Our customers' packing lines still stack light cartons on pallets by hand, and they can no longer staff it.
We want a floor-mounted four-axis palletizing robot arm with its carton gripper. The control cabinet exists and is not part of this request.

1. Payload 10 kg at the tool flange, gripper included, at 1.5 m reach from the vertical axis.
2. Cartons are closed, of plain liner board, up to 7 kg and 300 mm high. They stand side by side without gaps and must stay level while carried.
3. Swing at least 300° in all. At 1.2 m from the axis the gripping face must reach from floor level to 700 mm above it. Cartons must turn at least 150° either way.
4. A 7 kg carton must travel a quarter circle at full reach in 2.5 s or less.
5. The arm stands on our 400 mm square floor plate with four M16 anchors on a 280 mm square.
6. Mass at most 150 kg with gripper, for the customers' hoists.
7. The cabinet has four servo drives at 220 V, for 3,650 W of motors in all, and 24 V. All electric lines enter through one plug at the base.
8. Shop air: 7 bar, up to 400 l/min.
9. Tool mount to ISO 9409-1-50-4-M6, so that customers can fit other tools.
10. A carton must stay held if the electricity fails.
11. Axis positions must survive a shutdown. Whatever keeps them must be replaceable without setting the axes again.
12. If an axis overruns its travel at full speed, only cheap parts that can be changed on site may be spoilt.
13. Indoors, 5 to 40 °C, with cardboard dust.
14. 300 a year, at a works cost of at most €9,000 each without cabinet.

# The design

**What the cartons and the cabinet ask**

A 7 kg carton and a gripper of about 2 kg make 9 kg, inside the 10 kg rating. The static worst case is the stretched arm. The cabinet has four drives, and swing, shoulder, elbow and carton turning use them all. Keeping the carton level must therefore cost no motor.

**Two parallelograms keep the wrist level**

A driven wrist pitch would need a fifth drive. Instead, two parallelograms run in series: turret post, upper arm, rear rod and elbow bracket; then bracket, forearm, top rod and wrist. The wrist stays parallel to the floor in every position.

A parallelogram loses its grip when it folds flat. The front one has a short side of 216 by 108 mm, which lies 26.6° above level, so the forearm may rise only 15°. There the rod's lever is 241 × sin 11.6° = 48 mm. Payload, wrist and a braking carton turn the wrist with about 32 N m, so the rod carries about 0.7 kN. Its rod ends are rated at 35 kN.

**Lengths and the elbow drive**

The upper arm is 600 mm, the forearm 700, the shoulder offset 105 and the wrist offset 130. With the upper arm 10° above level and the forearm level, reach is 105 + 591 + 700 + 130 = 1,526 mm.

A forearm of 680 mm would still reach 1,506 mm. But at 1.5 m its gripping face would rise to only about 250 mm, and a 300 mm carton would have to travel at 1.48 m. With wrist and links the 20 mm more ask about 141 × 20 / 700 = 4 N m of the shoulder, and their 0.2 kg of metal another 2 N m.

The elbow motor could sit at the shoulder and work through a crank and push rod. That would take 7.3 kg of motor and reducer off the elbow, or 7.3 × 9.81 × 0.59 = 42 N m off the shoulder. It would also add a crank, a rod and their bearings. The cost aim decides for the drive on the elbow axis, provided the shoulder can carry it.

**Torque, axis by axis**

- Shoulder: the level wrist puts the payload's lever at its pivot, so it asks 10 × 9.81 × 1.29 = 127 N m. With the links the estimate is 402 N m, against 410 rated. The 1.5 kW motor gives 4.77 × 121 = 577 N m before losses, and its brake holds 8 × 121 = 968 N m.
- Elbow: the payload asks 10 × 9.81 × 0.70 = 69 N m, and the estimate with the links is 141 against 165 rated. The 750 W motor gives 289 N m before losses.
- Waist: at an estimated 57 kg m² and 1.9 rad/s² it needs 110 N m, against 300 rated.
- Tool: a 400 W motor drives a 50 to 1 strain wave unit rated at 25 N m.

The motors add up to 3,650 W. The three large axes have cycloidal reducers whose own main bearings carry the links. At 121 to 1 and 3,000 rpm they turn at 148°/s.

The shoulder's margin is only 8 N m. A kilogram at mid-forearm costs 9.81 × (0.59 + 0.35) = 9 N m, so an iron forearm is out. Forearm, wrist and bracket are aluminium A356. A spring balancer would relieve the shoulder, but the cost aim rules it out while the rating holds.

**A hollow waist for the harness**

A motor on the waist axis would force the cables outside, through 330° of swing. We put it 84 mm off the axis instead. A 24-tooth pinion drives an 88-tooth wheel on a hollow 33 to 1 reducer. Twelve lines pack to 25.2 mm and rise through liners of 30 mm bore. They twist in a free loop 550 mm long: 165° / 0.55 m = 300° per metre, so the cables are a torsion type for 360° per metre.

Corrugated conduits bridge shoulder, elbow and wrist. The conduits' ends are held in clamps, grommets and a gland. One heavy-duty connector at the rear of the base takes all electric lines, and an inlet below it takes the air.

**Holding cartons that touch**

Side clamps need gaps between cartons, so the gripper is a vacuum box with a foam frame round an 80 mm square opening. At 60 kPa it pulls 380 N. About the sole's edge that is 380 × 0.048 = 18 N m. A 7 kg carton braked at 4 m/s² asks 7 × 9.81 × 0.048 + 7 × 4 × 0.15 = 7.5 N m, a factor of 2.4.

Liner board leaks an estimated 20 to 68 l/min, and the ejector draws 90 at that vacuum. It uses 315 l/min of air. Its air valve is open at rest, so the grip outlasts a power failure while the air lasts.

**End stops that bend**

Polyurethane buffers sit on pins of soft S235. The waist's pin has a 22 mm neck, which gives way at about 8 kN on a 122 mm radius. That is 980 N m, just above the reducer's 900 N m peak. Normal driving ends 2° short of the buffer, but a push at that peak bends the pin slightly, as its surface yields from about 580 N m; it must then be replaced. The shoulder's short pin may pass an estimated 54 kN, which is why turret and upper arm are ductile iron.

**Processes for 300 a year**

Die-casting tools would not pay at this volume, and welded boxes would need much fitting round the cable ways. Base, turret, post, upper arm, forearm, bracket, wrist and motor hood are sand cast, with draft and 3 mm of stock on most machined faces. The base is cast iron.

The shoulder's lid, caps, adapters, pins, shafts and rods are turned. Gears are hobbed from 16MnCr5 and case-hardened. Plates, covers and gaskets are laser cut; the gripper's lid and floor are milled. Shoulder and elbow use the same pinion, and elbow and wrist pivots share the taper roller bearing 32005. Motors, reducers, bearings, rod ends, ejector and valves are bought.

**Assembly and service**

The waist reducer goes under the turret, and the turret onto the base. Waist motor, hood and post follow, then the shoulder drive, upper arm, forearm with its drive, bracket, wrist and rods. The rods have right- and left-hand threads, so they level the tool in place. The harness is pulled with cover, hood and lid off. The gripper box is built on the bench and hangs on four screws.

The cell for the encoders' turn counts sits on its own small cover, which comes off while the main connector stays plugged in. That opens the base beside the 220 V lines, within the arm's swing, so the cell is changed with the supply locked off. Meanwhile a 1 F capacitor on the battery board keeps the counts: at 0.2 mA, ten minutes take 0.0002 × 600 / 1 = 0.12 V of its 3.6 V. The cell alone charges it, so the cell must be changed before it runs flat. An 8 mm pin through paired holes resets the three large axes.

**Check against the brief**

1. Payload and reach: reach met, 1,526 mm, with the gripping face about 200 mm above the floor. Payload not shown, and to be tested: the shoulder's estimate leaves only 2%. Before release its torque must be worked out from weighed links; above 410 N m it needs the balancer or a larger reducer.
2. Cartons: level by geometry; grip factor 2.4 at 4 m/s². Board leakage is to be tested. At the waist's full speed and reach the pad holds only 4.5 kg with a factor of 2, so the controller must limit speed.
3. Work area: swing 330°, met. At 1.2 m the gripping face reaches from the floor to about 800 mm, met. A 300 mm carton then clears only 500 mm, so high layers must be filled from the far side. Turning is ±180° with this gripper's lead plugged in, met.
4. Pace: at 2 m/s and 2.9 m/s² along the path the carton feels under 4 m/s². The 2.36 m takes 0.69 + 0.49 + 0.69 = 1.9 s; met by calculation. At 1.5 m the gripping face rises to about 370 mm, so a 300 mm carton clears the floor by about 70 mm.
5. Floor plate: the foot is 350 mm square, and its four holes on a 280 mm square are 17.5 mm wide inside their threads, which passes M16; met. The connector box and its plug overhang the plate's edge, 40 mm or more above it.
6. Mass: 132 kg estimated; to be weighed.
7. Cabinet: four motors, 3,650 W, one plug; met.
8. Air: 315 l/min of 400, met. The ejector needs 6 bar, and hose and tube leave about that much by estimate; to be tested with point 10's non-return valve in the line, which costs some pressure too.
9. Tool mount: four M6 on a 50 mm circle, 31.5 mm pilot and 6 mm pin hole; met.
10. Power failure: missed, though the air valve stays open at rest; brakes that close at speed are to be tested. If the compressor stops too, the grip lasts only as long as the shop's stored air. The air inlet needs a receiver with a non-return valve. At 315 l/min, each minute takes what 100 l of receiver give up over a fall of about 3 bar. How long it must last is for the buyer to say; down to what pressure a carton hangs is to be tested.
11. Positions: met by calculation. The cell is changed at its separate cover before it runs flat, with the supply locked off, while the capacitor keeps the turn counts.
12. Overrun: stop pins are the sacrificial parts; crash tests are to be done. First the reducers' main bearings must be checked against the stops' blows, up to 54 kN at the shoulder. The tool axis has software limits only, so the point stays open there: it needs a stop, or proof that an overrun tears only the gripper's lead and tube.
13. Dust: lip seals, felt rings and gaskets are fitted; to be tested. Heat: waist and shoulder motors sit enclosed, so their temperature in air of 40 °C has yet to be worked out.
14. Cost: not costed; quotes for all pieces must show whether €9,000 is kept. Sand castings, shared pinions and bearings, the direct elbow drive and the missing balancer serve it.

Shoulder and elbow also share a limit: the shoulder leans fully back only with the elbow folded.

The model lacks point 10's receiver and its non-return valve. The circuit boards are drawn bare; the battery board has the holes for cell holder and capacitor.

design.py (build123d, millimetres) builds the pieces and their assembly, and ends with product, the parts list, where each made piece names the folder of its shop programs. Its other words: bodies: what moves as one, the first standing still; joins: how the copies of a body hold; joints: a tree, each at 0 in the pose drawn; loops: pins that close a linkage; couples: gears, screws, belts and cables; cables: drawn only; order: each copy with the way it comes from, and how far; show: about six seconds of the product at work; stands: false if it is held, hung or bolted down; mounted: what a wall, door or bench holds; yearly: how many are made in a year; spec: the ratings, loads, sizes and flows of such a product; drives: what moves each axis; tools: tool points with their payload. Part 1 of 5:

FILE: design.py
"""Four-axis palletizing robot arm: 10 kg payload, 1.5 m reach. Two parallelograms keep the wrist level."""

import math
from bisect import bisect
from functools import cache
from itertools import accumulate
from typing import NamedTuple

from build123d import *


# ---------------------------------------------------------------- axes and pose
# Pieces of the arm are drawn in side view: x along the link, y across it, z out of the arm's plane toward the rods' side.
SHOULDER_X, SHOULDER_Z = 105, 375
UPPER_ARM, FOREARM = 600, 700
TOOL_X = 130  # wrist pivot to the tool axis
REAR_SIDE, FRONT_SIDE = (-192, 123), (216, 108)  # short sides of the two parallelograms
ROD_PLANE = 70
WAIST_POSE, LEAN, TOOL_POSE = 15, 11, 45  # waist from the base's front, upper arm from upright, tool from the arm's side
WAIST_SWING, LEAN_BACK, LEAN_FORWARD, STRETCH, FOLD, TOOL_SWING = 165, 30, 80, 69, 66, 360
RISE = 15  # of the forearm above level
OVERRUN = 2  # from the end of a range to its buffer

# ---------------------------------------------------------------- shop sizes
STOCK = 3  # on the machined faces of castings
DRAFT = 1.5
TOOLING = 6.6  # holes by which castings are screwed to the machine
FIT, WIDE_FIT = 0.04, 0.12  # off the diameter of a spigot, and of one over 100 in a milled bore
LEAD_IN, PRESS = 0.5, 0.04
EDGE_BREAK, CAST_BREAK = 0.5, 1  # on cut edges that a hand or a cable meets; cast in where no chamfer mill reaches
PITCH = {3: 0.5, 4: 0.7, 5: 0.8, 6: 1, 8: 1.25, 10: 1.5, 20: 2.5}
CLEAR = {3: 3.4, 4: 4.5, 5: 5.5, 6: 6.6, 8: 9, 10: 11}
HEAD = {3: 5.5, 4: 7, 5: 8.5, 6: 10, 8: 13, 10: 16}  # ISO 4762
HEX_KEY = {3: 2.5, 4: 3, 5: 4, 6: 5, 8: 6, 10: 8}
CORD, GROOVE_DEEP, GROOVE_WIDE = 2, 1.5, 3  # O-rings in spigots
UP, DOWN = (0, 0, 1), (0, 0, -1)
LOW = (Align.CENTER, Align.CENTER, Align.MIN)


# ---------------------------------------------------------------- bought drives
class Motor(NamedTuple):
    """AC servo motor, 3000 rpm. The flange face is z = 0, the shaft points down."""
    watts: int
    torque: float
    brake: float
    square: int
    length: int
    flange: int
    pilot: int
    circle: int
    screw: int
    shaft: int
    key: int
    stack: int
    grams: int


class Reducer(NamedTuple):
    """Two-stage cycloidal reducer with its own main bearings. The output face is z = 0, the motor lies above."""
    rated: int
    peak: int
    body: int
    flange: int
    case_circle: int
    case_count: int
    case_screw: int
    output_circle: int
    output_count: int
    sun: int
    planet: int
    bore: int
    grams: int
    length: int = 62

    @property
    def output(self):
        return self.body - 20

    @property
    def inside(self):
        return self.body - 9

    @property
    def ratio(self):
        return 1 + PINS * self.planet / self.sun

    @property
    def crank_radius(self):
        return SPUR_MODULE * (self.sun + self.planet) / 2

    @property
    def pin_radius(self):
        return self.body / 2 - 7

    @property
    def throw(self):
        return self.pin_radius / 60


WAIST_MOTOR = Motor(1000, 3.18, 3.2, 100, 150, 10, 95, 115, 8, 19, 6, 50, 4500)
SHOULDER_MOTOR = Motor(1500, 4.77, 8, 100, 172, 10, 95, 115, 8, 19, 6, 72, 5600)
ELBOW_MOTOR = Motor(750, 2.39, 3.2, 80, 148, 8, 70, 90, 6, 19, 6, 48, 3100)
TOOL_MOTOR = Motor(400, 1.27, 0, 60, 98, 7, 50, 70, 4, 14, 5, 34, 1200)
MOTOR_SHAFT, MOTOR_PILOT, MOTOR_CAP, KEY_LENGTH, KEY_AT, SHAFT_SCREW = 30, 3, 22, 16, 13, 5
WAIST_REDUCER = Reducer(300, 900, 170, 206, 188, 8, 10, 128, 12, 60, 48, 40, 9000)
SHOULDER_REDUCER = Reducer(410, 1000, 134, 160, 147, 12, 6, 96, 12, 14, 42, 0, 6300)
ELBOW_REDUCER = Reducer(165, 410, 112, 134, 123, 12, 5, 72, 8, 14, 42, 0, 4200, 66)
PINS, SPUR_MODULE, OUTPUT_SCREW, OUTPUT_DOWEL, DOWEL_DEEP = 40, 1, 8, 8, 10
CASE_FROM, FLANGE_FROM, FLANGE_TO = 4, 38, 56  # along a reducer, from its output face
DISCS, DISC_THICK, SPUR_FROM, SPUR_TO = (19, 29), 9, 50, 60
WAVE_RATIO, WAVE_BODY, WAVE_FLANGE, WAVE_OUTPUT, WAVE_DEEP, WAVE_FLANGE_THICK, WAVE_OUT = 50, 70, 98, 62, 28, 6, 8
WAVE_CIRCLE, ISO_CIRCLE, ISO_PILOT, ISO_RIM, ISO_PIN = 90, 50, 31.5, 63, 6  # tool flange ISO 9409-1-50-4-M6
SEAL_WIDE, SMALL_SEAL, LARGE_SEAL = 7, (30, 47), (40, 62)
THIN_BEARING = (50, 65, 7)  # 6810
SPRING_OD, SPRING_ID, SPRING_THICK, SPRING_HIGH, SPRING_FREE = 64.6, 60, 0.7, 2.5, 5  # wave washer on the centre gear's bearing
PIVOT_BORE, PIVOT_OD, PIVOT_WIDE, PIVOT_CUP = 25, 47, 15, 11.5  # taper roller bearing 32005
JOURNAL, SLIDING_JOURNAL = PIVOT_BORE + 0.02, PIVOT_BORE - 0.01  # n5, g5
# End stops. Each is a mild steel pin in a polyurethane buffer. A crash at full speed and reach bends the pin, which is then replaced.
#   Waist, 190 J: the long pin hinges at 8 kN (1000 N m, over the drive's peak) and gives 14 mm, at 19 kN at most
#   Rising forearm, 30 J: the long pin hinges at 4.7 kN (470 N m, over the drive's peak) and gives 5 mm, at 10 kN at most
#   Shoulder, 135 J: the short pin gives 3 mm, at 30 to 54 kN, between lugs and an ear of ductile iron. Elbow, 30 J: the buffer takes it, at 25 kN
BUFFER_D, BUFFER_BORE, BUFFER_HIGH, STOP_PIN_D, STOP_PIN_DEEP, STOP_PIN_HEAD = 34, 22, 20, 20, 30, 2
LONG_PIN_D, LONG_PIN_COLLAR, LONG_PIN_HEAD, LONG_PIN_RIM, LONG_PIN_BLEND = 25, 28, 25, 3, 3
# Mastering: a pin goes through two holes at the waist's zero, with the upper arm upright, and with the elbow folded to 45 degrees; the tool axis has two notches.
ZERO_PIN, ZERO_NOTCH, ZERO_NOTCH_DEEP, ZERO_NOTCH_LONG = 8, 4, 1.5, 8
EYE_D, EYE_WIDE, BALL_D, BALL_WIDE, BALL_BORE, SHANK, SHANK_D = 46, 16.5, 31.75, 23, 18, 71, 25  # rod end ISO 12240-4, series K, size 18
ROD_THREAD, ROD_PITCH, ROD_ENGAGED, NUT_HIGH, NUT_FLATS = 18, 1.5, 24, 9, 27

# ---------------------------------------------------------------- base
FOOT, FOOT_CORNER, FOOT_THICK, ANCHOR_SQUARE, FLOOR_DOWEL = 350, 226, 20, 280, (156, 92)
DRUM_R, DRUM_TOP, DRUM_WALL = 154, 190, 8
WAIST_SEAT, BULKHEAD, BULKHEAD_BOSS, BULKHEAD_UNDER, BASE_WAY = 100, (84, 94), 84, 83, 102
BOX_BACK, BOX_WIDE, BOX_FROM, BOX_TO, BOX_WALL = 214, 140, 40, 204, 12
STOP_RADIUS, STOP_SEAT, STOP_TOP, STOP_NOSE, STOP_BLEND, BOX_WAY_TOP = 122, 166, 121, 98, 8, 124
HARNESS_AT, HARNESS_HEADING, EARTH_AT = (-74, 0, 30), 45, (-165, -47, 59)
COVER_D, COVER_THICK, COVER_SEAT, COVER_CIRCLE = 316, 2, 6.5, 304  # under the foot
ZERO_LUG_ANGLE, ZERO_LUG_R, ZERO_LUG_WIDE, ZERO_HOLE_R = 24, 180, 30, 162
PLATE_THICK, GASKET_THICK, PLUG_AT, PLUG_WINDOW, PLUG_HOLES = 4, 1, (26, 120), (35, 65), (32, 83)  # for a housing of size 10B
BATTERY_BOARD, BATTERY_AT, BOARD_THICK, BOARD_MARGIN, STANDOFF = (88, 40), (-29, 128), 1.6, 4, 8
BATTERY_WINDOW, BATTERY_COVER, BATTERY_SCREWS, DRAIN_AT, DRAIN_THREAD = (44, 92), (56, 114), (40, 103), (-29, 59), 12
AIR_INLET_AT, AIR_INLET_THREAD = (26, 60), 14

# ---------------------------------------------------------------- turret
DECK_R, DECK_FROM, DECK_TOP, PAD_TOP = 155, 193, 208, 212
PEDESTAL_R, PEDESTAL_BACK, LEDGE_TOP, TURRET_WALL, NECK_BLEND = 143, 30, 276, 8, 16
BARREL_R, BARREL_FACE, BARREL_END, BARREL_BORE, LID_END = 93, 8, 166, 134, 200
DOME_X, DOME_Z, DOME_R, DOME_FROM, DOME_TO, GLAND_THREAD = -8, 250, 42, 34, 90, 36
WAIST_MODULE, WAIST_PINION, WAIST_WHEEL, WAIST_MOTOR_ANGLE = 1.5, 24, 88, 155
WHEEL_FROM, WHEEL_THICK, WHEEL_BORE, WHEEL_CIRCLE, HUB_SHOULDER = 70, 12, 54, 68, 86  # from the waist reducer's output face
WAIST_MOTOR_Z, WAIST_SPIGOT, WAIST_ADAPTER_CIRCLE, PINION_WELL = 228, 72, 84, 46
TUBE_D, TUBE_BORE, TUBE_TOP, TUBE_FLANGE, TUBE_CIRCLE, TURRET_CLAMP_Z = 40, 34, 214, 64, 53, 230
EAR_RADIUS, EAR_ANGLE, EAR_TOP = 113, 86, 50  # shoulder buffer, from the upper arm's axis
LUG_R, LUG_WIDE, LUG_DEEP, LUG_HOLE_R = 127, 34, 27, 119  # the two lugs that it meets
HOOD_WALL, HOOD_TOP, HOOD_FRONT = 4, 388, -24
POST_BACK, POST_THICK, POST_FROM, POST_TO, POST_RIB, POST_RIB_TOP, POST_FOOT_TOP = 30, 24, -134, -84, (-109, -88), 293, 276

# ---------------------------------------------------------------- upper arm
ARM_BACK, ARM_MID, ARM_WALL, HUB_R, HEAD_R = 12, 36, 7, 88, 68
SHOULDER_OUTPUT, HUB_FLOOR, WINDOW_R, ELBOW_OUTPUT, HEAD_TOP = 88, 100, 63, 62, 72
ARM_STATIONS = [  # along, half width, back, face
    (-HUB_R, HUB_R, ARM_BACK, 114), (20, 86, ARM_BACK, 118), (70, 76, ARM_BACK, 122), (130, 65, ARM_BACK, 125), (210, 55, ARM_BACK, 125), (300, 49, ARM_BACK, 124),
    (400, 49, ARM_BACK, 124), (470, 52, ARM_BACK, 123), (504, 55, ARM_BACK, 108), (537, 60, ARM_BACK, 83), (585, 67, 22, 77), (UPPER_ARM + HEAD_R, HEAD_R, 26, 75)]
ELBOW_BUFFER_RADIUS, ELBOW_BUFFER_ANGLE, ELBOW_ZERO_R, ELBOW_ZERO_ANGLE, ELBOW_ZERO_FOLD = 100, 19, 85, 190, 45
CUP_GAP, CUP_DEEP, SLOT_AT, SLOT_FLOOR, ARM_EARTH_AT, ARM_CLAMP_AT, SHOULDER_DRAIN_R = 2, 59, 502, 24, 484, 504, 30

# ---------------------------------------------------------------- bracket, forearm, wrist
BRACKET_BACK, BRACKET_FACE, BRACKET_HUB_R, BRACKET_HUB, CAP_R, CAP_TOP = 89, 107, 38, 138, 27, 160
STUB_FLANGE, STUB_THICK, STUB_BEARING, SLEEVE = 90, 7, 90, 14
RISE_STOP_RADIUS, RISE_STOP_ANGLE, RISE_EAR_R, RISE_EAR = 100, 90, 26, (-34, 26)  # the ear on the forearm's hub
RISE_BUFFER, RISE_LUG_END, RISE_LUG_WIDE, RISE_LUG_LONG = 63, 66, 40, 26  # the lug behind the bracket that its pin meets
PIN_D, PIN_REACH, PIN_FLANGE, PIN_FLANGE_THICK, PIN_CIRCLE, PIN_BOSS_R = 22, 28.5, 48, 6, 37, 27
FOREARM_HUB, FOREARM_HUB_R, FOREARM_MID, FOREARM_RIM, FOREARM_RECESS, FOREARM_WALL = (-37, 6), 70, -10, 9, 7, 5
FOREARM_STATIONS = [  # along, half depth, back, face
    (20, 65, -33, 2), (70, 61, -35, 3), (120, 57, -43, 5), (175, 52, -42, 8), (250, 47, -27, 25), (350, 42, -26, 26), (480, 38, -26, 26), (620, 35, -26, 26), (FOREARM - 6, 32, -26, 26)]
FOREARM_WINDOWS = ((122, 52), (352, 42), (620, 28))  # along, diameter
TIP_R, TIP_HALF, TIP_CHAMFER, TAIL_WIDE = 35, 29, 1.5, 24
TIP_BORE, COLLAR_D, COLLAR_THICK, SET_SCREW, SET_SCREW_LONG, SOCKET_AT, SOCKET_THREAD = 26, 32, 3, 8, 20, (586, 6, -19), 16
CHEEK_IN, CHEEK_OUT, PIVOT_BOSS_R, PIVOT_BOSS, WRIST_CAP_THICK, WRIST_CAP_CIRCLE = 41, 54, 38, (32, 52), 5, 60  # the top rod passes 2 outside the cap
WRIST_BARREL_R, WRIST_TOP, WRIST_SEAT, WRIST_BORE = 50, -43, -91, 80
TOOL_MOTOR_Z, SLEEVE_FLANGE, FLANGE_D, FLANGE_THICK, SPACER_THICK = -31, 3, 68, 19, 18
ROD_D, WRIST_CLAMP_AT = 22, (60, 4)

# ---------------------------------------------------------------- vacuum gripper
GRIPPER_LID, GRIPPER_BOX, GRIPPER_HIGH, LID_LIP, STEP_HIGH, SIDE_THICK, SIDE_LIP, PANEL_THICK = 100, 94, 124, 5, 10, 2, 12, 3
NECK_HIGH, SOLE, SOLE_THICK, FOAM_THICK, PLENUM = 5, 96, 8, 6, 80
DRIVER_BOARD, DRIVER_AT, FLOOR_POCKET, FLOOR_POCKET_DEEP = (82, 44), -17, (60, 38), 14
EJECTOR_WIDE, EJECTOR_DEEP, EJECTOR_HIGH, EJECTOR_SPIGOT, EJECTOR_SPIGOT_LONG, SUCTION = 86, 30, 62, 18, 9, 12

# ---------------------------------------------------------------- what follows from these
ELBOW_X, ELBOW_Z = SHOULDER_X + UPPER_ARM * math.sin(math.radians(LEAN)), SHOULDER_Z + UPPER_ARM * math.cos(math.radians(LEAN))
POST_PIN = (SHOULDER_X + REAR_SIDE[0], SHOULDER_Z + REAR_SIDE[1])
WAIST_OFFSET = WAIST_MODULE * (WAIST_PINION + WAIST_WHEEL) / 2
WAIST_MOTOR_AT = (WAIST_OFFSET * math.cos(math.radians(WAIST_MOTOR_ANGLE)), WAIST_OFFSET * math.sin(math.radians(WAIST_MOTOR_ANGLE)))
WAIST_RATIO = WAIST_REDUCER.ratio * WAIST_WHEEL / WAIST_PINION
PINION_TIP, PINION_FACE, MOTOR_ABOVE = SPUR_FROM - 1, 12, 107  # from the shoulder or elbow reducer's output face
NEAR_PIN_SEAT, FAR_PIN_SEAT = ROD_PLANE + BALL_WIDE / 2 + PIN_REACH, ROD_PLANE - BALL_WIDE / 2 - PIN_REACH
WAVE_SEAT = WRIST_SEAT - SLEEVE_FLANGE
FLANGE_FACE = WAVE_SEAT - WAVE_OUT - FLANGE_THICK
STEP_X, PANEL_Y = GRIPPER_BOX / 2 - SIDE_THICK, GRIPPER_BOX / 2 - SIDE_THICK - PANEL_THICK
STEP_Y = PANEL_Y - 0.5
FLOOR_TOP, SOLE_FACE = STEP_HIGH - GRIPPER_HIGH, -GRIPPER_HIGH - NECK_HIGH - SOLE_THICK
BARREL = Plane((SHOULDER_X, 0, SHOULDER_Z), x_dir=(1, 0, 0), z_dir=(0, -1, 0))  # on the turret
WRIST_AXIS = Plane((TOOL_X, 0, 0), x_dir=(1, 0, 0), z_dir=(0, 1, 0))  # on the wrist; its z points up


# ---------------------------------------------------------------- features
class Holes(NamedTuple):
    """A pattern of holes that start at points and go in against out. depth is that of the thread or the full diameter."""
    points: list
    out: tuple
    d: float
    depth: float
    kind: str = "through"  # through, blind, tapped, tapped through, reamed, reamed through
    sunk: tuple = ()  # counterbore: diameter, depth
    fine: float = 0
    jig: bool = False  # its drills are more pointed, and its reamers go deeper

    @property
    def pitch(self):
        return self.fine or PITCH[self.d]

    @property
    def drill(self):
        return round(self.d - self.pitch + 0.02, 1) if "tapped" in self.kind else self.d - 0.2 if "reamed" in self.kind else self.d

    @property
    def drilled(self):
        return self.depth + (3 * self.pitch if self.kind == "tapped" else (0.5 if self.jig else 1.5) if self.kind == "reamed" else 0)

    def places(self, lift=0):
        return [Location(Plane(Vector(p) + Vector(self.out) * lift, z_dir=self.out)) for p in self.points]


class Rim(NamedTuple):
    """A round cut edge that is broken: of a boss or, if hollow, of a bore. span is the arc that stands free, anticlockwise from x as seen from out."""
    centre: tuple
    out: tuple
    d: float
    hollow: bool = False
    span: tuple = (0, 360)
    rise: float = 0  # how far a curved cast face stands above the centre

    def plane(self, angle=0):
        return Plane(Plane(self.centre, x_dir=(1, 0, 0), z_dir=self.out).location * Rot(0, 0, angle))


def mouths(holes, far=False):
    """The rims of a pattern of holes, at their start or at their far end."""
    out = Vector(holes.out)
    return [Rim(tuple(Vector(p) - out * holes.depth * far), tuple(-out if far else out), holes.sunk[0] if holes.sunk and not far else holes.d, True) for p in holes.points]


def narrowed(diameter, high, draft=DRAFT):
    """The diameter of a drafted boss so high above its root."""
    return diameter - 2 * abs(high) * math.tan(math.radians(draft))


def polar(radius, angle, centre=(0, 0)):
    return centre[0] + radius * math.cos(math.radians(angle)), centre[1] + radius * math.sin(math.radians(angle))


def circle_of(diameter, count, z, centre=(0, 0), start=None, on=Plane.XY):
    """Points on a bolt circle, which straddle the x axis unless a start angle is given."""
    first = 180 / count if start is None else start
    return [tuple(on.from_local_coords((*polar(diameter / 2, first + 360 * k / count, centre), z))) for k in range(count)]


def corners_of(wide, high, z, centre=(0, 0), on=Plane.XY):
    return [tuple(on.from_local_coords((centre[0] + a * wide / 2, centre[1] + b * high / 2, z))) for a, b in ((1, 1), (-1, 1), (-1, -1), (1, -1))]


def square(wide, deep, radius, centre=(0, 0)):
    return [(centre[0] + a * wide / 2, centre[1] + b * deep / 2, radius) for a, b in ((-1, -1), (1, -1), (1, 1), (-1, 1))]


def chamfered(points):
    """The corners of a polygon; a third number at a corner is its chamfer."""
    out = []
    for k, (u, v, *size) in enumerate(points):
        for other in (points[k - 1], points[(k + 1) % len(points)]) if size else (None,):
            share = size[0] / math.dist((u, v), other[:2]) if size else 0
            out.append((u + (other[0] - u) * share, v + (other[1] - v) * share) if size else (u, v))
    return out


def outline(points, on=Plane.XY):
    """A sketch of a polygon, anticlockwise; a third number at a corner is its radius."""
    with BuildSketch(on) as sketch:
        Polygon(*[p[:2] for p in points], align=None)
        for u, v, radius in (p for p in points if len(p) > 2):
            fillet(sketch.vertices().sort_by_distance((u, v, 0))[0], radius)
    return sketch.sketch


def turn(points, on=Plane.XY, mode=Mode.ADD):
    """Revolves a half section of (radius, height) about the plane's z."""
    with BuildSketch(Plane(on.origin, x_dir=on.x_dir, z_dir=-on.y_dir)) as section:
        Polygon(*chamfered(points), align=None)
    revolve(section.sketch, Axis(on.origin, on.z_dir), mode=mode)


def barrel(diameter, start, end, at=(0, 0), on=Plane.XY, draft=0, mode=Mode.ADD):
    """A cylinder between two heights, which narrows from start to end by its draft."""
    radius, narrow = diameter / 2, diameter / 2 - abs(end - start) * math.tan(math.radians(draft))
    place = Plane(on.from_local_coords((*at, start)), x_dir=on.x_dir, z_dir=on.z_dir * math.copysign(1, end - start))
    with Locations(place):
        Cone(radius, narrow, abs(end - start), align=LOW, mode=mode) if draft else Cylinder(radius, abs(end - start), align=LOW, mode=mode)


def bore(diameter, start, end, at=(0, 0), on=Plane.XY, lead_in=0):
    """A round cut from start to end, with a chamfer at start."""
    barrel(diameter, start, end, at, on, mode=Mode.SUBTRACT)
    if lead_in:
        barrel(diameter + 2 * lead_in, start, start + math.copysign(lead_in, end - start), at, on, 45, Mode.SUBTRACT)


def block(xs, ys, zs, on=Plane.XY, mode=Mode.ADD):
    with Locations(on.location * Pos(*(sum(span) / 2 for span in (xs, ys, zs)))):
        Box(*(abs(span[1] - span[0]) for span in (xs, ys, zs)), mode=mode)


def drill(*patterns):
    for holes in patterns:
        wall = [(holes.sunk[0] / 2, 0), (holes.sunk[0] / 2, -holes.sunk[1]), (holes.d / 2, -holes.sunk[1])] if holes.sunk else [(holes.d / 2, 0)]
        end = [(0, -holes.depth)] if "through" in holes.kind else [(holes.drill / 2, -holes.drilled), (0, -holes.drilled - holes.drill / 2 / math.tan(math.radians(59 if holes.jig else 70)))]
        step = [(holes.drill / 2, -holes.depth)] if holes.kind in ("tapped", "reamed") else []
        with BuildPart(mode=Mode.PRIVATE) as hole:
            turn([(0, 0), *wall, *([] if holes.kind == "blind" else [(holes.d / 2, -holes.depth)]), *step, *end])
        with Locations(*holes.places()):
            add(hole.part, mode=Mode.SUBTRACT)


def break_rims(*rims):
    for rim in rims:
        on, inward, over = rim.plane(rim.span[0]), 1 if rim.hollow else -1, EDGE_BREAK / 2
        corner = [(rim.d / 2 + inward * u, v) for u, v in ((EDGE_BREAK + over + rim.rise, over + rim.rise), (-over, over + rim.rise), (-over, -EDGE_BREAK - over))]
        revolve(outline(corner[::inward], Plane(on.origin, x_dir=on.x_dir, z_dir=-on.y_dir)), Axis(on.origin, on.z_dir), rim.span[1] - rim.span[0], mode=Mode.SUBTRACT)


def cast_pad(corners, on, high, draft=0, mode=Mode.ADD):
    """A pad that is faced at that height: its edge has a cast chamfer, over which the stock stands. With high negative, the room in such a face, which widens toward it."""
    rising = high > 0
    with BuildPart(mode=Mode.PRIVATE) as pad:
        extrude(outline(corners, on if rising else on.offset(high)), abs(high) - CAST_BREAK, taper=draft)
        for amount, taper in ((CAST_BREAK, 45 if rising else -45), (STOCK, draft)):
            extrude(pad.faces().sort_by(Axis(on.origin, on.z_dir))[-1], amount, taper=taper)
    add(pad.part, mode=mode)


def stop_holes(out, *points, d=STOP_PIN_D):
    """The blind seats of stop pins."""
    return Holes(list(points), out, d, STOP_PIN_DEEP + 1, "reamed", jig=True)


def seat_stops(holes):
    drill(holes)
    for place in holes.places():
        bore(holes.d, 0, -1, on=Plane(place), lead_in=LEAD_IN)


def output_dowel(unit, z, deep, centre=(0, 0), side=1, kind="reamed through"):
    """The hole of the dowel that clocks a reducer's output, between two of its screws."""
    return Holes([(centre[0], centre[1] + side * unit.output_circle / 2, z)], DOWN, OUTPUT_DOWEL, deep, kind)


def notch_centre(radius):
    return radius + ZERO_NOTCH / 2 - ZERO_NOTCH_DEEP, 0


def rims(part, radius, centre, on=Plane.XY):
    """The round edges of that radius about that centre."""
    return [e for e in part.edges().filter_by(GeomType.CIRCLE) if abs(e.radius - radius) < 1.5 and (e.arc_center - on.from_local_coords(centre)).length < 0.5]


def teeth(module, count, z, shift=0, backlash=0.1):
    """The face of a spur gear with involute teeth of 20 degrees, one of them on the x axis."""
    pitch, pressure = module * count / 2, math.radians(20)
    base, tip, root = pitch * math.cos(pressure), pitch + module * (1 + shift), pitch - module * (1.25 - shift)
    involute = lambda angle: math.tan(angle) - angle
    half = lambda r: math.degrees((math.pi / 2 + 2 * shift * math.tan(pressure) - backlash / module) / count + involute(pressure) - involute(math.acos(min(base / r, 1))))
    edges = []
    for middle in (360 * k / count for k in range(count)):
        rising, falling = ([polar(r, middle + side * half(r)) for r in (root, pitch, tip)] for side in (-1, 1))
        edges += [Edge.make_three_point_arc(*rising), Edge.make_line(rising[2], falling[2]), Edge.make_three_point_arc(*falling[::-1]), Edge.make_line(falling[0], polar(root, middle + 360 / count - half(root)))]
    return Pos(0, 0, z) * Face(Wire(edges))


# ---------------------------------------------------------------- lofted links
def section(x, y0, y1, z0, z1, n, mid, slope, side):
    """The outline across X at x: y0 to y1 wide at height mid, z0 to z1 high. n: 2 an ellipse, 3 full, 6 nearly square; (above, below) if they differ. Both halves lean in from mid by slope, the draft."""
    y, half, edges = (y0 + y1) / 2, (y1 - y0) / 2, []
    for high, power in zip((z1 - mid, z0 - mid), n if isinstance(n, tuple) else (n, n)):
        if abs(high) < 1e-6:
            edges.append(Edge.make_line((x, y1, mid), (x, y0, mid)))
            continue
        lean = min(slope * abs(high), 0.6 * half)
        turns = [k * math.pi / 400 for k in range(401)]
        rise = [abs(math.sin(t)) ** (2 / power) if 0 < k < 400 else 0 for k, t in enumerate(turns)]
        fine = [(x, y + (half - lean * r) * math.copysign(abs(math.cos(t)) ** (2 / power), math.cos(t)), mid + high * r) for t, r in zip(turns, rise)]
        run = [0, *accumulate(math.dist(a, b) for a, b in zip(fine, fine[1:]))]
        spots = [(bisect(run, s := run[-1] * k / 12) - 1, s) for k in range(1, 12)]
        points = [Vector(fine[0]), *(Vector(fine[i]) + (Vector(fine[i + 1]) - fine[i]) * ((s - run[i]) / (run[i + 1] - run[i])) for i, s in spots), Vector(fine[-1])]
        ways = [Vector(0, -lean, way * high).normalized() * (run[-1] / 12) for way in (1, -1)]
        edges.append(Edge.make_spline(points, ways, parameters=list(range(13)), scale=False))
    return Wire([edges[side < 0], Edge.make_line((x, y0, mid), (x, y1, mid))] if side else edges)


def rounded(s, depth, how):
    """Rows that close the end s over depth: a "dome", a barrel about "y" or "z" (which narrows at its tip, for draft), or "flat" with an edge of that radius."""
    x, y0, y1, z0, z1, n, mid = s
    y, out = (y0 + y1) / 2, []
    for f in (0.12, 0.2, 0.3, 0.4, 0.5, 0.6, 0.7, 0.8, 0.87, 0.93, 0.97, 0.99, 1):
        fy, fz = {"dome": (f, f), "y": (1, f), "z": (f, 1 - (1 - f) ** 4 * 1.3), "flat": (1, 1)}[how]
        edge = abs(depth) * (1 - f) * (how == "flat")
        out.append((x + depth * (1 - math.sqrt(1 - f * f)), y + (y0 - y) * fy + edge, y + (y1 - y) * fy - edge, mid + (z0 - mid) * fz + edge, mid + (z1 - mid) * fz - edge, n, mid))
    return out


def even(rows):
    """Rows at even steps, on curves that pass through the given ones and never overshoot them: a loft through uneven sections bulges."""
    flat = [(*r[:5], *(r[5] if isinstance(r[5], tuple) else (r[5], r[5])), r[6]) for r in rows]
    steps = [math.hypot(b[0] - a[0], max(abs(v - u) for u, v in zip(a[1:5], b[1:5]))) for a, b in zip(flat, flat[1:])]
    rates = [[(v - u) / h for u, v in zip(a, b)] for a, b, h in zip(flat, flat[1:], steps)]
    slopes = [rates[0], *([2 * p * q / (p + q) if p * q > 0 else 0 for p, q in zip(a, b)] for a, b in zip(rates, rates[1:])), rates[-1]]
    out, count = [], min(max(round(sum(steps) / 15), 20), 40)
    for i in range(count):
        s, k = i * sum(steps) / (count - 1), 0
        while k < len(steps) - 1 and s > steps[k]:
            s, k = s - steps[k], k + 1
        t, h = s / steps[k], steps[k]
        r = [(1 + 2 * t) * (1 - t) ** 2 * a + t * (1 - t) ** 2 * h * p + t * t * (3 - 2 * t) * b + t * t * (t - 1) * h * q for a, b, p, q in zip(flat[k], flat[k + 1], slopes[k], slopes[k + 1])]
        out.append((*r[:5], (r[5], r[6]), r[7]))
    return out


def laid(rows, wall, start, end, past):
    rows = [(*r[:5], r[5] if len(r) > 5 else 2.5, r[6] if len(r) > 6 else (r[3] + r[4]) / 2) for r in rows]
    if wall:
        slope = lambda k, i: (rows[min(k + 1, len(rows) - 1)][i] - rows[max(k - 1, 0)][i]) / (rows[min(k + 1, len(rows) - 1)][0] - rows[max(k - 1, 0)][0])
        rows = [(r[0], *(r[i] + wall * math.hypot(1, slope(k, i)) * (1 if i % 2 else -1) for i in range(1, 5)), *r[5:]) for k, r in enumerate(rows)]
    for way, how in ((1, start), (-1, end)):
        first, rest = (rows[0], rows[1:]) if way > 0 else (rows[-1], rows[-2::-1])
        first = (first[0] + way * (wall if how else -past * bool(wall)), *first[1:])
        rows = ((rounded(first, way * max(how[0] - wall, 1), how[1]) if how else [first]) + rest)[::way]
    return even(rows)


def body(rows, wall=0.0, start=None, end=None, side=0, past=1.0, draft=1.5, at=Plane.XY):
    """A smooth solid along X through rows (x, y0, y1, z0, z1, n, mid); n and mid may be left off; mid = z0 (a flat bottom) is for solid bodies with square or dome ends only.
    start, end: (depth, "dome", "y", "z" or "flat") closes that end inside the first or last x, round or with an edge radius, and the next row lies further in than depth; None cuts it square and leaves it open.
    With wall: the room inside, which runs past an open end. side: 1 or -1 gives only what lies above or below mid; a room then reaches 1 past it, so that a half shell is the one less the other. at: where X, Y and Z lie."""
    rows = [(*r[:6], r[6] - side * bool(wall)) for r in laid(rows, wall, start, end, past)]
    near = [(rows[max(k - 1, 0)], rows[min(k + 1, len(rows) - 1)]) for k in range(len(rows))]
    steep = [min(math.hypot(1, max(abs(b[1] - a[1]), abs(b[2] - a[2])) / (b[0] - a[0])), 4) for a, b in near]
    return Solid.make_loft([at * section(*r, math.tan(math.radians(draft)) * s, side) for r, s in zip(rows, steep)])


# ---------------------------------------------------------------- base
BOX_FACE = Plane((-BOX_BACK, 0, 0), x_dir=(0, -1, 0), z_dir=(-1, 0, 0))  # its y is the height
BOX_SCREWS = [(side * (BOX_WIDE - BOX_WALL) / 2, z) for side in (1, -1) for z in (BOX_FROM + 16, (BOX_FROM + BOX_TO) / 2, BOX_TO - 16)]
BOX_ROOM = (BOX_WIDE / 2 - BOX_WALL, BOX_FROM + 8, BOX_TO - 20)  # half width, floor, ceiling
ANCHOR_HOLES = Holes(corners_of(ANCHOR_SQUARE, ANCHOR_SQUARE, 0), DOWN, 20, FOOT_THICK, "tapped through")  # they pass M16 anchors; four eye bolts M20 in them lift the folded robot
FLOOR_DOWELS = Holes([(side * FLOOR_DOWEL[0], side * FLOOR_DOWEL[1], 0) for side in (1, -1)], DOWN, 12, FOOT_THICK, "reamed through")
BASE_OUTPUT_HOLES = Holes(circle_of(WAIST_REDUCER.output_circle, WAIST_REDUCER.output_count, BULKHEAD_UNDER), DOWN, CLEAR[OUTPUT_SCREW], WAIST_SEAT - BULKHEAD_UNDER)
BASE_DOWEL = output_dowel(WAIST_REDUCER, BULKHEAD_UNDER, WAIST_SEAT - BULKHEAD_UNDER)
BASE_ZERO = Holes([(*polar(ZERO_HOLE_R, ZERO_LUG_ANGLE), DRUM_TOP)], UP, ZERO_PIN, 27, "reamed through")
BOX_THREADS = Holes([tuple(BOX_FACE.from_local_coords(p)) for p in BOX_SCREWS], (-1, 0, 0), 5, 11, "tapped")
EARTH_THREAD = Holes([EARTH_AT], (-1, 0, 0), 5, 11, "tapped")
HARNESS_THREAD = Holes([(*HARNESS_AT[:2], BULKHEAD_UNDER)], DOWN, 8, 10, "tapped")
COVER_THREADS = Holes(circle_of(COVER_CIRCLE, 6, COVER_SEAT), DOWN, 4, 9.5, "tapped")
WAIST_PILOT_DEEP, WAIST_RELIEF = 3, 192  # round the pilot the boss is faced, 1 clear of the reducer's turning case
BASE_LOWER_RIMS = [Rim((0, 0, z), DOWN, d, True) for z, d in ((0, COVER_D + 1), (COVER_SEAT, 2 * (DRUM_R - DRUM_WALL) - 0.5), (BULKHEAD_UNDER, BASE_WAY + 2))]
BASE_UPPER_RIMS = [Rim((0, 0, DRUM_TOP), UP, narrowed(2 * DRUM_R, DRUM_TOP - FOOT_THICK, 1.1), span=(ZERO_LUG_ANGLE + 7, ZERO_LUG_ANGLE + 353)),
                   Rim((0, 0, DRUM_TOP), UP, 2 * (DRUM_R - DRUM_WALL - 2), True), Rim((0, 0, WAIST_SEAT), UP, BASE_WAY, True)]
FOOT_MOUTHS = [rim for holes in (ANCHOR_HOLES, FLOOR_DOWELS) for far in (False, True) for rim in mouths(holes, far)]


def foot_outline():
    half = FOOT / 2
    cut = FOOT_CORNER * math.sqrt(2) - half
    return [(a * u, a * v, 25) for a in (1, -1) for u, v in ((half, -cut), (half, cut), (cut, half), (-cut, half))]


@cache
def base_body():
    with BuildPart() as base:
        extrude(outline(foot_outline(), Plane.XY.offset(-STOCK)), FOOT_THICK + STOCK, taper=DRAFT)
        fillet(base.edges().group_by(Axis.Z)[-1], 4)
        barrel(2 * DRUM_R, FOOT_THICK, DRUM_TOP + STOCK, draft=1.1)
        fillet(rims(base, DRUM_R, (0, 0, FOOT_THICK)), 5)
    return base.part


def base_stop():
    """The fin that the waist's buffer meets from either side, blended into bulkhead and wall."""
    inner, flank = DRUM_R - DRUM_WALL, STOP_RADIUS * math.sin(math.radians(180 - WAIST_SWING - OVERRUN)) - BUFFER_D / 2
    flare = [(STOP_NOSE, flank, 8), (inner - 17, flank, 12), (inner + 23, flank + 40, 10)]
    with BuildPart() as stop:
        block((BULKHEAD_BOSS, 2 * DRUM_R), (-BULKHEAD_BOSS, BULKHEAD_BOSS), (BULKHEAD[1] - 2, BULKHEAD[1]))
        extrude(outline([*[(x, -y, radius) for x, y, radius in flare], *flare[::-1]], Plane.XY.offset(BULKHEAD[1])), STOP_TOP - BULKHEAD[1])
        fillet(stop.faces().filter_by(Plane.XY).sort_by(Axis.Z)[1].inner_wires()[0].edges(), STOP_BLEND)
        barrel(2 * inner + 2, 0, DRUM_TOP, mode=Mode.INTERSECT)
    return stop.part


@cache
def base_casting():
    inner, (half, floor, ceiling) = DRUM_R - DRUM_WALL, BOX_ROOM
    with BuildPart() as box:
        deep = BOX_BACK + 30 - DRUM_R
        cast_pad(square(BOX_WIDE, BOX_TO - BOX_FROM, 5, (0, (BOX_FROM + BOX_TO) / 2)), BOX_FACE.offset(-deep), deep)
        barrel(2 * DECK_R + 8, DRUM_TOP - 2, BOX_TO, mode=Mode.SUBTRACT)  # the turret turns here
    with BuildPart() as lug:
        extrude(outline([(DRUM_R - 8, DRUM_TOP - 30), (ZERO_LUG_R, DRUM_TOP - 20, 5), (ZERO_LUG_R, DRUM_TOP, 5), (DRUM_R - 8, DRUM_TOP)], Plane.XZ), ZERO_LUG_WIDE / 2, both=True)
    with BuildPart() as base:
        add(base_body())
        add(box.part)
        add(lug.part, rotation=(0, 0, ZERO_LUG_ANGLE))
        # Cable room below the bulkhead, reducer room above it
        seat = WAIST_SEAT + WAIST_PILOT_DEEP + STOCK
        revolve(outline([(0, -STOCK), (inner, -STOCK), (inner - 2, BULKHEAD[0], 8), (BULKHEAD_BOSS, BULKHEAD[0]), (BULKHEAD_BOSS - 6, BULKHEAD_UNDER - STOCK), (BASE_WAY / 2 + 2, BULKHEAD_UNDER - STOCK), (BASE_WAY / 2, BULKHEAD[0] + 2),
                         (BASE_WAY / 2, seat), (BULKHEAD_BOSS, seat), (BULKHEAD_BOSS + 6, BULKHEAD[1], 4), (inner - 4, BULKHEAD[1], 8), (inner - 2, DRUM_TOP + STOCK), (0, DRUM_TOP + STOCK)], Plane.XZ), mode=Mode.SUBTRACT)
        with BuildPart(mode=Mode.SUBTRACT) as room:
            cast_pad([(-half, floor, 5), (half, floor, 5), (half, ceiling, 5), (-half, ceiling, 5)], BOX_FACE, STOCK - 70)
            barrel(2 * DRUM_R, 0, BOX_TO, mode=Mode.SUBTRACT)
        block((EARTH_AT[0], 5 - inner), (-half, -34), (floor, EARTH_AT[2] + 7))  # boss of the earth screw
        extrude(outline([(-36, floor + 2, 8), (36, floor + 2, 8), (36, BOX_WAY_TOP, 8), (-36, BOX_WAY_TOP, 8)], BOX_FACE), 108 - BOX_BACK, mode=Mode.SUBTRACT)
        add(base_stop())
    return base.part


def make_base():
    with BuildPart() as base:
        add(base_casting())
        bore(2 * FOOT, -STOCK, 0)
        chamfer(base.faces().sort_by(Axis.Z)[0].outer_wire().edges(), EDGE_BREAK)
        bore(COVER_D + 1, 0, COVER_SEAT)
        bore(2 * DECK_R + 4, DRUM_TOP, DRUM_TOP + STOCK)
        block((-BOX_WIDE, BOX_WIDE), (BOX_FROM, BOX_TO), (0, STOCK), BOX_FACE, Mode.SUBTRACT)
        bore(WAIST_RELIEF, WAIST_SEAT + WAIST_PILOT_DEEP + STOCK, WAIST_SEAT + WAIST_PILOT_DEEP)
        bore(WAIST_REDUCER.output, WAIST_SEAT + WAIST_PILOT_DEEP, WAIST_SEAT, lead_in=LEAD_IN)
        bore(2 * BULKHEAD_BOSS, BULKHEAD_UNDER - STOCK, BULKHEAD_UNDER)
        drill(ANCHOR_HOLES, FLOOR_DOWELS, BASE_OUTPUT_HOLES, BASE_DOWEL, BASE_ZERO, BOX_THREADS, EARTH_THREAD, HARNESS_THREAD, COVER_THREADS)
        break_rims(*BASE_LOWER_RIMS, *BASE_UPPER_RIMS, *FOOT_MOUTHS)
    return base.part


# ---------------------------------------------------------------- turret
CASE_SEAT, CHAMBER_STEP, HUB_BEARING_Z = WAIST_SEAT + FLANGE_TO, WAIST_SEAT + WAIST_REDUCER.length + 1, WAIST_SEAT + HUB_SHOULDER
SPRING_SEAT = HUB_BEARING_Z + THIN_BEARING[2] + SPRING_HIGH
TUBE_SEAL_Z = SPRING_SEAT + 1
POST_SCREWS = {10: [(-71, -66), (-71, -90)], 8: [(-122, -66)]}  # toe and heel
POST_DOWELS = [(-124, -42), (-98, -88)]
HOOD_SCREWS = [*[(x, WAIST_MOTOR_AT[1] + 71) for x in (-78, -40)], (WAIST_MOTOR_AT[0] - 68, 24)]  # two at the far side, one behind
POST_PAD = [(POST_FROM - 1, -74, 6), (POST_RIB[0] - 2, -84), (POST_RIB[0] - 2, -106, 3), (-56, -106, 6), (-56, -POST_BACK + 2), (POST_FROM - 1, -POST_BACK + 2)]
TURRET_CASE_THREADS = Holes(circle_of(WAIST_REDUCER.case_circle, WAIST_REDUCER.case_count, CASE_SEAT, start=WAIST_MOTOR_ANGLE + 22.5), DOWN, WAIST_REDUCER.case_screw, 19, "tapped")
TURRET_ADAPTER_THREADS = Holes(circle_of(WAIST_ADAPTER_CIRCLE, 4, PAD_TOP, WAIST_MOTOR_AT, start=0), UP, 5, 9, "tapped")  # well outside the seats of bearing and seal
TURRET_POST_THREADS = [Holes([(*p, PAD_TOP) for p in points], UP, size, 22, "tapped") for size, points in POST_SCREWS.items()]
TURRET_POST_DOWELS = Holes([(*p, PAD_TOP) for p in POST_DOWELS], UP, 8, 10, "reamed")
TURRET_HOOD_THREADS = Holes([(*p, PAD_TOP) for p in HOOD_SCREWS], UP, 5, 11, "tapped")
TURRET_SHOULDER_THREADS = Holes(circle_of(SHOULDER_REDUCER.case_circle, SHOULDER_REDUCER.case_count, BARREL_FACE, on=BARREL), (0, -1, 0), SHOULDER_REDUCER.case_screw, 15, "tapped")
WAIST_STOP = stop_holes(DOWN, (-STOP_RADIUS, 0, STOP_SEAT), d=LONG_PIN_D)
STOP_FLAT = STOP_RADIUS - LONG_PIN_COLLAR / 2 - 2
TURRET_ZERO = Holes([(*polar(ZERO_HOLE_R, ZERO_LUG_ANGLE), DECK_TOP)], DOWN, ZERO_PIN, 28, "reamed through")
TURRET_CLAMP_THREAD = Holes([(PEDESTAL_BACK, 0, TURRET_CLAMP_Z)], (-1, 0, 0), 8, TURRET_WALL, "tapped through")
WAIST_NIPPLE_THREAD = Holes([(-4, 66, DECK_TOP)], UP, 8, DECK_TOP - DECK_FROM - 2, "tapped through", fine=1)
LID_CIRCLE, LID_BORE = 171, 156
BARREL_SECTION = Plane(BARREL.origin, x_dir=UP, z_dir=(1, 0, 0))
TURRET_LID_THREADS = Holes(circle_of(LID_CIRCLE, 4, -BARREL_END, on=BARREL), (0, 1, 0), 5, 11, "tapped")
DOME = Plane((DOME_X, 0, DOME_Z), x_dir=(1, 0, 0), z_dir=(0, -1, 0))
GLAND_HOLE = Holes([tuple(DOME.from_local_coords((0, 0, DOME_TO)))], (0, -1, 0), GLAND_THREAD, 10, "tapped through", fine=1.5)
STOP_ANGLE = OVERRUN + math.degrees(math.asin((BUFFER_D + LUG_WIDE) / 2 / EAR_RADIUS))
SHOULDER_STOPS = (90 + EAR_ANGLE + LEAN_BACK + STOP_ANGLE, 90 + EAR_ANGLE - LEAN_FORWARD - STOP_ANGLE)
GATE_FLAT = DECK_R - 2
DECK_TOOLING = Holes([(-4, side * 134, DECK_TOP) for side in (1, -1)], UP, TOOLING, DECK_TOP - DECK_FROM)
STOP_TOOLING = Holes([tuple(BARREL.from_local_coords((*polar(LUG_HOLE_R, angle), BARREL_FACE - 1))) for angle in SHOULDER_STOPS], (0, -1, 0), TOOLING, LUG_DEEP)  # outside the buffer's blow
SHOULDER_ZERO = STOP_TOOLING._replace(points=STOP_TOOLING.points[1:], d=ZERO_PIN, kind="reamed through")
MOTOR_PAD = [(-136, -24), (HOOD_FRONT + 2, -24, 6), (HOOD_FRONT + 2, 118, 6), (-92, 118, 6), (-104, 104), (-136, 70), (-136, 36), (-150, 32), (-150, 16), (-136, 12)]
CASE_SEAT_RIM = Rim((0, 0, CASE_SEAT), DOWN, WAIST_REDUCER.flange + 2, span=(20 - WAIST_MOTOR_ANGLE, 340 - WAIST_MOTOR_ANGLE))
LID_SEAT_RIMS = [Rim((SHOULDER_X, BARREL_END, SHOULDER_Z), (0, 1, 0), d, d == LID_BORE) for d in (2 * BARREL_R, LID_BORE)]
ADAPTER_SEAT_D, GLAND_BOSS_D = 164, 58
ADAPTER_SEAT_RIM = Rim((SHOULDER_X, -BARREL_FACE, SHOULDER_Z), (0, -1, 0), ADAPTER_SEAT_D + 0.5)
GLAND_RIM = Rim(GLAND_HOLE.points[0], GLAND_HOLE.out, GLAND_BOSS_D)
TURRET_MOUTHS = [*mouths(DECK_TOOLING), *mouths(TURRET_ZERO), *mouths(SHOULDER_ZERO), *mouths(SHOULDER_ZERO, far=True)]

@cache
def turret_deck():
    """The turning plate with the waist's gear chamber under it."""
    boss, chamber = WAIST_REDUCER.flange / 2 + 1, WAIST_REDUCER.body / 2 - STOCK - 1
    with BuildPart() as deck:
        revolve(outline([(0, CASE_SEAT - STOCK), (boss, CASE_SEAT - STOCK), (boss + 2, DECK_FROM, 6), (DECK_R - 0.5, DECK_FROM, 3), (DECK_R, DECK_TOP), (0, DECK_TOP)], Plane.XZ))
        barrel(PINION_WELL + 26, DECK_FROM + 1, CASE_SEAT - STOCK, WAIST_MOTOR_AT, draft=3)
        tip = STOP_RADIUS + BUFFER_D / 2 + 0.5  # the stop pin's boss
        extrude(outline([(-tip, -28, 18), (-chamber - 8, -42), (-chamber - 8, 42), (-tip, 28, 18)], Plane.XY.offset(DECK_FROM + 1)), STOP_SEAT - STOCK - DECK_FROM - 1, taper=1.1)
        revolve(outline([(0, CASE_SEAT - STOCK), (chamber, CASE_SEAT - STOCK), (chamber - 2, DECK_FROM + 2, 6), (43, DECK_FROM + 2, 3), (41, HUB_BEARING_Z - STOCK), (0, HUB_BEARING_Z - STOCK)], Plane.XZ), mode=Mode.SUBTRACT)
        for pad in (MOTOR_PAD, POST_PAD):
            cast_pad(pad, Plane.XY.offset(DECK_TOP), PAD_TOP - DECK_TOP, 3)
    return deck.part


@cache
def turret_room():
    """The motor's room, the hollow pedestal and the cables' window in its back."""
    room = BARREL_R - TURRET_WALL
    with BuildPart() as hollow:
        barrel(2 * (PEDESTAL_R - TURRET_WALL), DECK_TOP + 1, SHOULDER_Z - 25)
        block((-DECK_R, PEDESTAL_BACK + TURRET_WALL), (-DECK_R, DECK_R), (DECK_TOP, SHOULDER_Z), mode=Mode.SUBTRACT)
        fillet(hollow.edges().filter_by(Axis.Z).group_by(Axis.X)[0], 6)
        block((0, DECK_R), (-DECK_R, 18), (LEDGE_TOP - TURRET_WALL, SHOULDER_Z), mode=Mode.SUBTRACT)
        revolve(outline([(0, -BARREL_END - STOCK), (LID_BORE / 2, -BARREL_END - STOCK), (LID_BORE / 2, 18 - BARREL_END), (room, 30 - BARREL_END), (room, -16, 6), (BARREL_BORE / 2 - STOCK, -16), (BARREL_BORE / 2 - STOCK, BARREL_FACE + STOCK), (0, BARREL_FACE + STOCK)],
                        BARREL_SECTION), Axis(BARREL.origin, BARREL.z_dir))
        extrude(outline(square(62, 56, 12, (55, LEDGE_TOP - 12)), Plane.YZ.offset(PEDESTAL_BACK - 1)), TURRET_WALL + 2)
    return hollow.part


@cache
def turret_casting():
    with BuildPart() as pedestal:
        barrel(2 * PEDESTAL_R, DECK_TOP, SHOULDER_Z - 15)
        block((-DECK_R, PEDESTAL_BACK), (-DECK_R, DECK_R), (DECK_TOP, SHOULDER_Z), mode=Mode.SUBTRACT)
        fillet(pedestal.edges().filter_by(Axis.Z).group_by(Axis.X)[0], 12)
        barrel(2 * BARREL_R, -BARREL_END - STOCK, DECK_R, on=BARREL)
        block((0, 2 * DECK_R), (-2 * DECK_R, 4 - BARREL_FACE), (LEDGE_TOP, 2 * SHOULDER_Z), mode=Mode.SUBTRACT)  # the upper arm's hub turns here
        fillet(pedestal.edges().filter_by(lambda e: 0 < e.center().Y < PEDESTAL_R and DECK_TOP + 1 < (e @ 0).Z < SHOULDER_Z - 15 and DECK_TOP + 1 < (e @ 1).Z), NECK_BLEND)
        fillet(pedestal.edges().filter_by(lambda e: e.center().Y < -20 and abs(e.center().Z - LEDGE_TOP) < 0.1), 8)
    with BuildPart() as dome:
        extrude(outline([(-DOME_R, DECK_TOP - DOME_Z), (DOME_R, DECK_TOP - DOME_Z), (DOME_R, DOME_R, DOME_R - 1), (-DOME_R, DOME_R, DOME_R - 1)], DOME.offset(DOME_FROM)), DOME_TO - 2 - DOME_FROM)
        fillet(dome.edges().group_by(Axis.Y)[0].filter_by(lambda e: e.center().Z > DECK_TOP + 1), 6)
        barrel(GLAND_BOSS_D, DOME_TO - 3, DOME_TO + STOCK, on=DOME)
    with BuildPart() as lug:  # stands over the base's lug at the waist's zero
        extrude(outline([(PEDESTAL_R - 4, DECK_TOP), (ZERO_LUG_R - 10, DECK_TOP), (ZERO_LUG_R - 10, DECK_TOP + 22, 5), (PEDESTAL_R - 4, DECK_TOP + 36)], Plane.XZ), 13, both=True)
    with BuildPart() as turret:
        add(turret_deck())
        add(pedestal.part)
        fillet(turret.edges().filter_by(lambda e: abs(e.center().Z - DECK_TOP) < 0.1 and all(PEDESTAL_BACK - 1 < end.X and math.hypot(end.X, end.Y) < PEDESTAL_R + 1 for end in e.vertices())), 5)
        add(dome.part)
        revolve(outline([(0, 0), (ADAPTER_SEAT_D / 2 + 1, 0), (ADAPTER_SEAT_D / 2, BARREL_FACE + STOCK), (0, BARREL_FACE + STOCK)], BARREL_SECTION), Axis(BARREL.origin, BARREL.z_dir))
        add(lug.part, rotation=(0, 0, ZERO_LUG_ANGLE))
        # Two stops for the shoulder's buffer
        for angle in SHOULDER_STOPS:
            flank = [(BARREL_R - 15, LUG_WIDE / 2 + 6), (BARREL_R + 7, LUG_WIDE / 2), (LUG_R, LUG_WIDE / 2, 4)]
            extrude(outline([*[(x, -y, *radius) for x, y, *radius in flank], *flank[::-1]], Plane(BARREL.location * Rot(0, 0, angle) * Pos(0, 0, BARREL_FACE - 1))), -LUG_DEEP)
        add(turret_room(), mode=Mode.SUBTRACT)
        barrel(2 * (DOME_R - TURRET_WALL), DOME_FROM, DOME_TO - GLAND_HOLE.depth, on=DOME, mode=Mode.SUBTRACT)
    return turret.part


def make_turret():
    with BuildPart() as turret:
        add(turret_casting())
        # Waist gear chamber
        bore(2 * DECK_R, CASE_SEAT - STOCK, CASE_SEAT)
        block((-DECK_R, -STOP_FLAT), (-55, 55), (CASE_SEAT, STOP_SEAT), mode=Mode.SUBTRACT)
        bore(WAIST_REDUCER.body, CASE_SEAT, CHAMBER_STEP, lead_in=1)
        bore(90, HUB_BEARING_Z - STOCK, HUB_BEARING_Z)
        bore(THIN_BEARING[1], HUB_BEARING_Z, SPRING_SEAT, lead_in=LEAD_IN)
        bore(LARGE_SEAL[1], HUB_BEARING_Z, TUBE_SEAL_Z + SEAL_WIDE)
        bore(TUBE_D + 4, HUB_BEARING_Z, DECK_TOP)
        # Seats of the waist motor, its hood and the post
        for pad in (MOTOR_PAD, POST_PAD):
            extrude(outline(pad, Plane.XY.offset(PAD_TOP)), STOCK, mode=Mode.SUBTRACT)
        bore(WAIST_SPIGOT, PAD_TOP, PAD_TOP - 10, WAIST_MOTOR_AT, lead_in=1)
        bore(PINION_WELL, PAD_TOP, CHAMBER_STEP - 1, WAIST_MOTOR_AT)
        # Shoulder
        bore(168, BARREL_FACE, BARREL_FACE + STOCK, on=BARREL)
        bore(BARREL_BORE, BARREL_FACE, -16, on=BARREL, lead_in=1)
        bore(2 * BARREL_R + 2, -BARREL_END, -BARREL_END - STOCK, on=BARREL)
        bore(60, DOME_TO, DOME_TO + STOCK, on=DOME)
        block((-DECK_R, -GATE_FLAT), (-40, 40), (DECK_FROM, DECK_TOP), mode=Mode.SUBTRACT)  # where the gate is cut off
        low, high = DECK_TOP - EDGE_BREAK, PAD_TOP - DECK_TOP + 1
        extrude(outline([(-GATE_FLAT, low), (high - GATE_FLAT, low + high), (-GATE_FLAT, low + high)], Plane.XZ), 40, both=True, mode=Mode.SUBTRACT)
        drill(TURRET_CASE_THREADS, TURRET_ADAPTER_THREADS, *TURRET_POST_THREADS, TURRET_POST_DOWELS, TURRET_HOOD_THREADS, TURRET_SHOULDER_THREADS, TURRET_LID_THREADS, GLAND_HOLE)
        drill(WAIST_NIPPLE_THREAD, TURRET_CLAMP_THREAD, DECK_TOOLING, STOP_TOOLING, SHOULDER_ZERO, TURRET_ZERO)
        seat_stops(WAIST_STOP)
        break_rims(CASE_SEAT_RIM, *LID_SEAT_RIMS, ADAPTER_SEAT_RIM, GLAND_RIM, *TURRET_MOUTHS)
    return turret.part


HOOD_LUG, HOOD_LUG_STOCK, HOOD_SEAT = 8, 2, 5.5  # each lug is faced under the screw's head, to HOOD_SEAT behind its axis
HOOD_LUGS = [Plane(Pos(*at, PAD_TOP) * Rot(0, 0, angle)) for at, angle in zip(HOOD_SCREWS, (0, 0, 90))]  # y points away from the wall
HOOD_HOLES = Holes([(*p, PAD_TOP) for p in HOOD_SCREWS], DOWN, CLEAR[5], HOOD_LUG)


def hood_form(wall):
    """The hood's outside, or with a wall the room in it, which runs out at the front."""
    (x, y), half = WAIST_MOTOR_AT, WAIST_MOTOR.square / 2 + 11 - wall
    with BuildPart() as form:
        extrude(outline([(x - half, y - half, 30 - wall), (x + 130, y - half, 30 - wall), (x + 130, y + half, 30 - wall), (x - half, y + half, 30 - wall)], Plane.XY.offset(PAD_TOP - STOCK)), HOOD_TOP - 1.6 * wall - PAD_TOP + STOCK, taper=1.8 if wall else 1.1)
        fillet(form.edges().group_by(Axis.Z)[-1], 20 - wall)
    return form.part


@cache
def waist_motor_hood_casting():
    with BuildPart() as hood:
        add(hood_form(0))
        for lug in HOOD_LUGS:
            extrude(outline([(-9, -13), (9, -13), (9, 8, 7), (-9, 8, 7)], lug.offset(-STOCK)), STOCK + HOOD_LUG + HOOD_LUG_STOCK, taper=3)
        add(hood_form(HOOD_WALL), mode=Mode.SUBTRACT)
        extrude(outline([(HOOD_FRONT, PAD_TOP - STOCK), (100, PAD_TOP - STOCK), (100, HOOD_TOP), (HOOD_FRONT - 7, HOOD_TOP)], Plane.XZ), DECK_R, both=True, mode=Mode.SUBTRACT)
    return hood.part


def make_waist_motor_hood():
    with BuildPart() as hood:
        add(waist_motor_hood_casting())
        bore(3 * DECK_R, PAD_TOP - STOCK, PAD_TOP)
        for lug in HOOD_LUGS:
            block((-10, 10), (-HOOD_SEAT, 10), (HOOD_LUG, HOOD_LUG + HOOD_LUG_STOCK), lug, Mode.SUBTRACT)
        drill(HOOD_HOLES)
    return hood.part


def pin_threads(at, z, out):
    return Holes(circle_of(PIN_CIRCLE, 6, z, at), out, 4, 9, "tapped")


POST_LUG_TOP = PAD_TOP + 14
POST_HOLES = [Holes([(x, PAD_TOP, -y) for x, y in screws], (0, -1, 0), CLEAR[size], top - PAD_TOP) for (size, screws), top in zip(POST_SCREWS.items(), (POST_FOOT_TOP, POST_LUG_TOP))]
POST_DOWEL_HOLES = Holes([(x, PAD_TOP, -y) for x, y in POST_DOWELS], (0, -1, 0), 8, 11, "reamed")
POST_SEATS, POST_SEAT_R, POST_SEAT_FLOOR = ((POST_RIB[1], 1, POST_FOOT_TOP), (POST_RIB[0], -1, POST_LUG_TOP)), 6, POST_BACK + POST_THICK + 1
POST_PIN_THREADS = pin_threads(POST_PIN, FAR_PIN_SEAT, DOWN)
